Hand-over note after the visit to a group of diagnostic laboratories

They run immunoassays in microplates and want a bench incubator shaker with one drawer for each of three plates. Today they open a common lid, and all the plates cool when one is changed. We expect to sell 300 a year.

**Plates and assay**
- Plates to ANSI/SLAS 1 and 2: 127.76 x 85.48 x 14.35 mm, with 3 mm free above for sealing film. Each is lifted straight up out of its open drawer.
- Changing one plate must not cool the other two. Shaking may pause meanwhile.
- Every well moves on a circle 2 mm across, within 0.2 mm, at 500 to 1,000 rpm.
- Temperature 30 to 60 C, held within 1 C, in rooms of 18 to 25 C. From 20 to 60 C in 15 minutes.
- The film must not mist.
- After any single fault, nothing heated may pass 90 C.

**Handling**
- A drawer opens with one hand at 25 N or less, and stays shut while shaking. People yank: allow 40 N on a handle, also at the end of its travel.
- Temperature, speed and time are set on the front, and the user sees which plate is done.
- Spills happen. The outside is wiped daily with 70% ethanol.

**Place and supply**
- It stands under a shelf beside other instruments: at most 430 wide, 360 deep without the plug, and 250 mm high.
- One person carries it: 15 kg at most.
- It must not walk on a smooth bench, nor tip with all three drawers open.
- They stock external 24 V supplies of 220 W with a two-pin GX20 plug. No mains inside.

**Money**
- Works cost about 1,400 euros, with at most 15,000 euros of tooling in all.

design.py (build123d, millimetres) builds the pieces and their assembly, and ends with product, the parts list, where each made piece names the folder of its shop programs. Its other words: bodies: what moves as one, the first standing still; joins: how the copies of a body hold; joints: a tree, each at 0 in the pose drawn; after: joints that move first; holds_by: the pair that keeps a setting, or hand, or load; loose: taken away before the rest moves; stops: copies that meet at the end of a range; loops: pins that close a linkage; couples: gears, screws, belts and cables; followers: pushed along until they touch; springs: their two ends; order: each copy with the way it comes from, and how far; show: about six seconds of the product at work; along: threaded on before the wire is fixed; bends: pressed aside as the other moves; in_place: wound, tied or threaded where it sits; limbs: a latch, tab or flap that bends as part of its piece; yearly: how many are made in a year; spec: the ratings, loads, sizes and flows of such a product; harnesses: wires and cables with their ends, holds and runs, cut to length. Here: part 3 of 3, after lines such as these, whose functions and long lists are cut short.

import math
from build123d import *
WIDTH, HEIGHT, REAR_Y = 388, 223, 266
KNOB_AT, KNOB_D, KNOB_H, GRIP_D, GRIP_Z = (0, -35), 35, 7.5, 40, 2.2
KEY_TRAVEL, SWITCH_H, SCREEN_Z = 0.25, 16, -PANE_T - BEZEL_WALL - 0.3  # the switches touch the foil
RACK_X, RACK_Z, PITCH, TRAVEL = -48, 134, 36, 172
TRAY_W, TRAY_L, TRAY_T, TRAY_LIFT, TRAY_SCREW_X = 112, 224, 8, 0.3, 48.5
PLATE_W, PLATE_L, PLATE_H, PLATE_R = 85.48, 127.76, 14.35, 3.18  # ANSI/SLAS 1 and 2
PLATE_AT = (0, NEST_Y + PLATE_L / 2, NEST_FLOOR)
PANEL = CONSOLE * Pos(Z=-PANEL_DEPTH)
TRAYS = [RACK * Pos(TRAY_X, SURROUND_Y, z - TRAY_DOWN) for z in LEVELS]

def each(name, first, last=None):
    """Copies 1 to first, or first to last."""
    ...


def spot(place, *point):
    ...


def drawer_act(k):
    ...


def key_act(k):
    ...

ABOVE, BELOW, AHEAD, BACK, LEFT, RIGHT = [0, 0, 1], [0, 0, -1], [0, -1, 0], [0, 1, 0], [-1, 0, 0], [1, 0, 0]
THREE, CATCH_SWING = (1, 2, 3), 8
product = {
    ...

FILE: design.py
    "spec": {
        "size": [WIDTH, 310, HEIGHT], "grams": 13150, "volts": 24, "watts": 197, "rpm": 1200, "range_c": [15, 70],  # the size is without the socket
        "hot": {c: 80 for c in each("Foil heater", 2)},  # while it warms up
        "wetted": each("Microplate", 3) + each("Tray", 3), "meets": ["water", "ethanol"],  # the trays meet only spills and wiping
        "mates": [["Tray-1", "SBS nest"], ["Microplate-1", "SBS plate"], ["Microplate-1", "wells 96"]],
        "loads": [{"on": "Handle-2", "newtons": 50, "way": AHEAD, "at": drawer_act(2)["at"]}],
        "work": [{"drive": "motor", "by": "motor", "out": "crank 1", "newtons": 40, "rated": 48}],
        "acts": [
            key_act(1),
            {"act": "knob detent", "joint": "knob", "from": 0, "to": 36, "grip": "Grip ring-1", "at": spot(PANEL, KNOB_AT[0], KNOB_AT[1] + GRIP_D / 2, 4), "hold": "Chassis-1",
             "by": ["detent spring of a bought encoder", "grease"], "curve": [[0, 0], [4, 12], [9, 3], [14, -6], [18, 0], [22, 12], [27, 3], [32, -6], [36, 0]], "source": "worked"},
            *[{"act": "drawer", "from": 0, "to": TRAVEL, **drawer_act(k),
               "curve": [[0, 13], [0.8, 19], [1.5, 6], [27, 6], [27.5, 1.5], [30, 3], [TRAVEL - 2.5, 3], [TRAVEL - 1.8, -2.5], [TRAVEL - 0.4, -1.5], [TRAVEL, 1.5]]} for k in THREE],
            {"act": "plate in nest", "joint": "plate 2", "from": 30, "to": 0, "grip": "Microplate-2", "at": spot(TRAYS[1], PLATE_W / 2 - 1.8, PLATE_AT[1], TRAY_T + 5), "hold": "Tray-2",
             "by": [["Plate spring-2", "Microplate-2"]], "curve": [[30, -0.6], [5.6, -0.6], [3.9, 3.4], [2.8, 2], [0, 2]], "source": "worked"},
            {"act": "drawer shut", "from": TRAVEL, "to": 0, **drawer_act(2),
             "curve": [[TRAVEL, 1.5], [TRAVEL - 1.8, 9.5], [TRAVEL - 2.5, 3], [30, 3], [29, 8], [28, 9.5], [27.5, 10.5], [27, 6], [1.5, 6], [0.8, -5.5], [0, -3]]},
            key_act(4),
        ]},
    "show": [{"light": True, "seconds": 0.3}, {"move": {"drawer 2": TRAVEL}, "seconds": 1}, {"move": {"plate 2": 40}, "seconds": 0.5}, {"move": {"plate 2": 0}, "seconds": 0.5},
             {"move": {"drawer 2": 0}, "seconds": 1}, {"move": {"knob": 120}, "seconds": 0.6}, {"move": {"key 4": KEY_TRAVEL}, "seconds": 0.15},
             {"move": {"key 4": 0}, "seconds": 0.15}, {"move": {"motor": 4320}, "seconds": 2.5, "steady": True}],
}
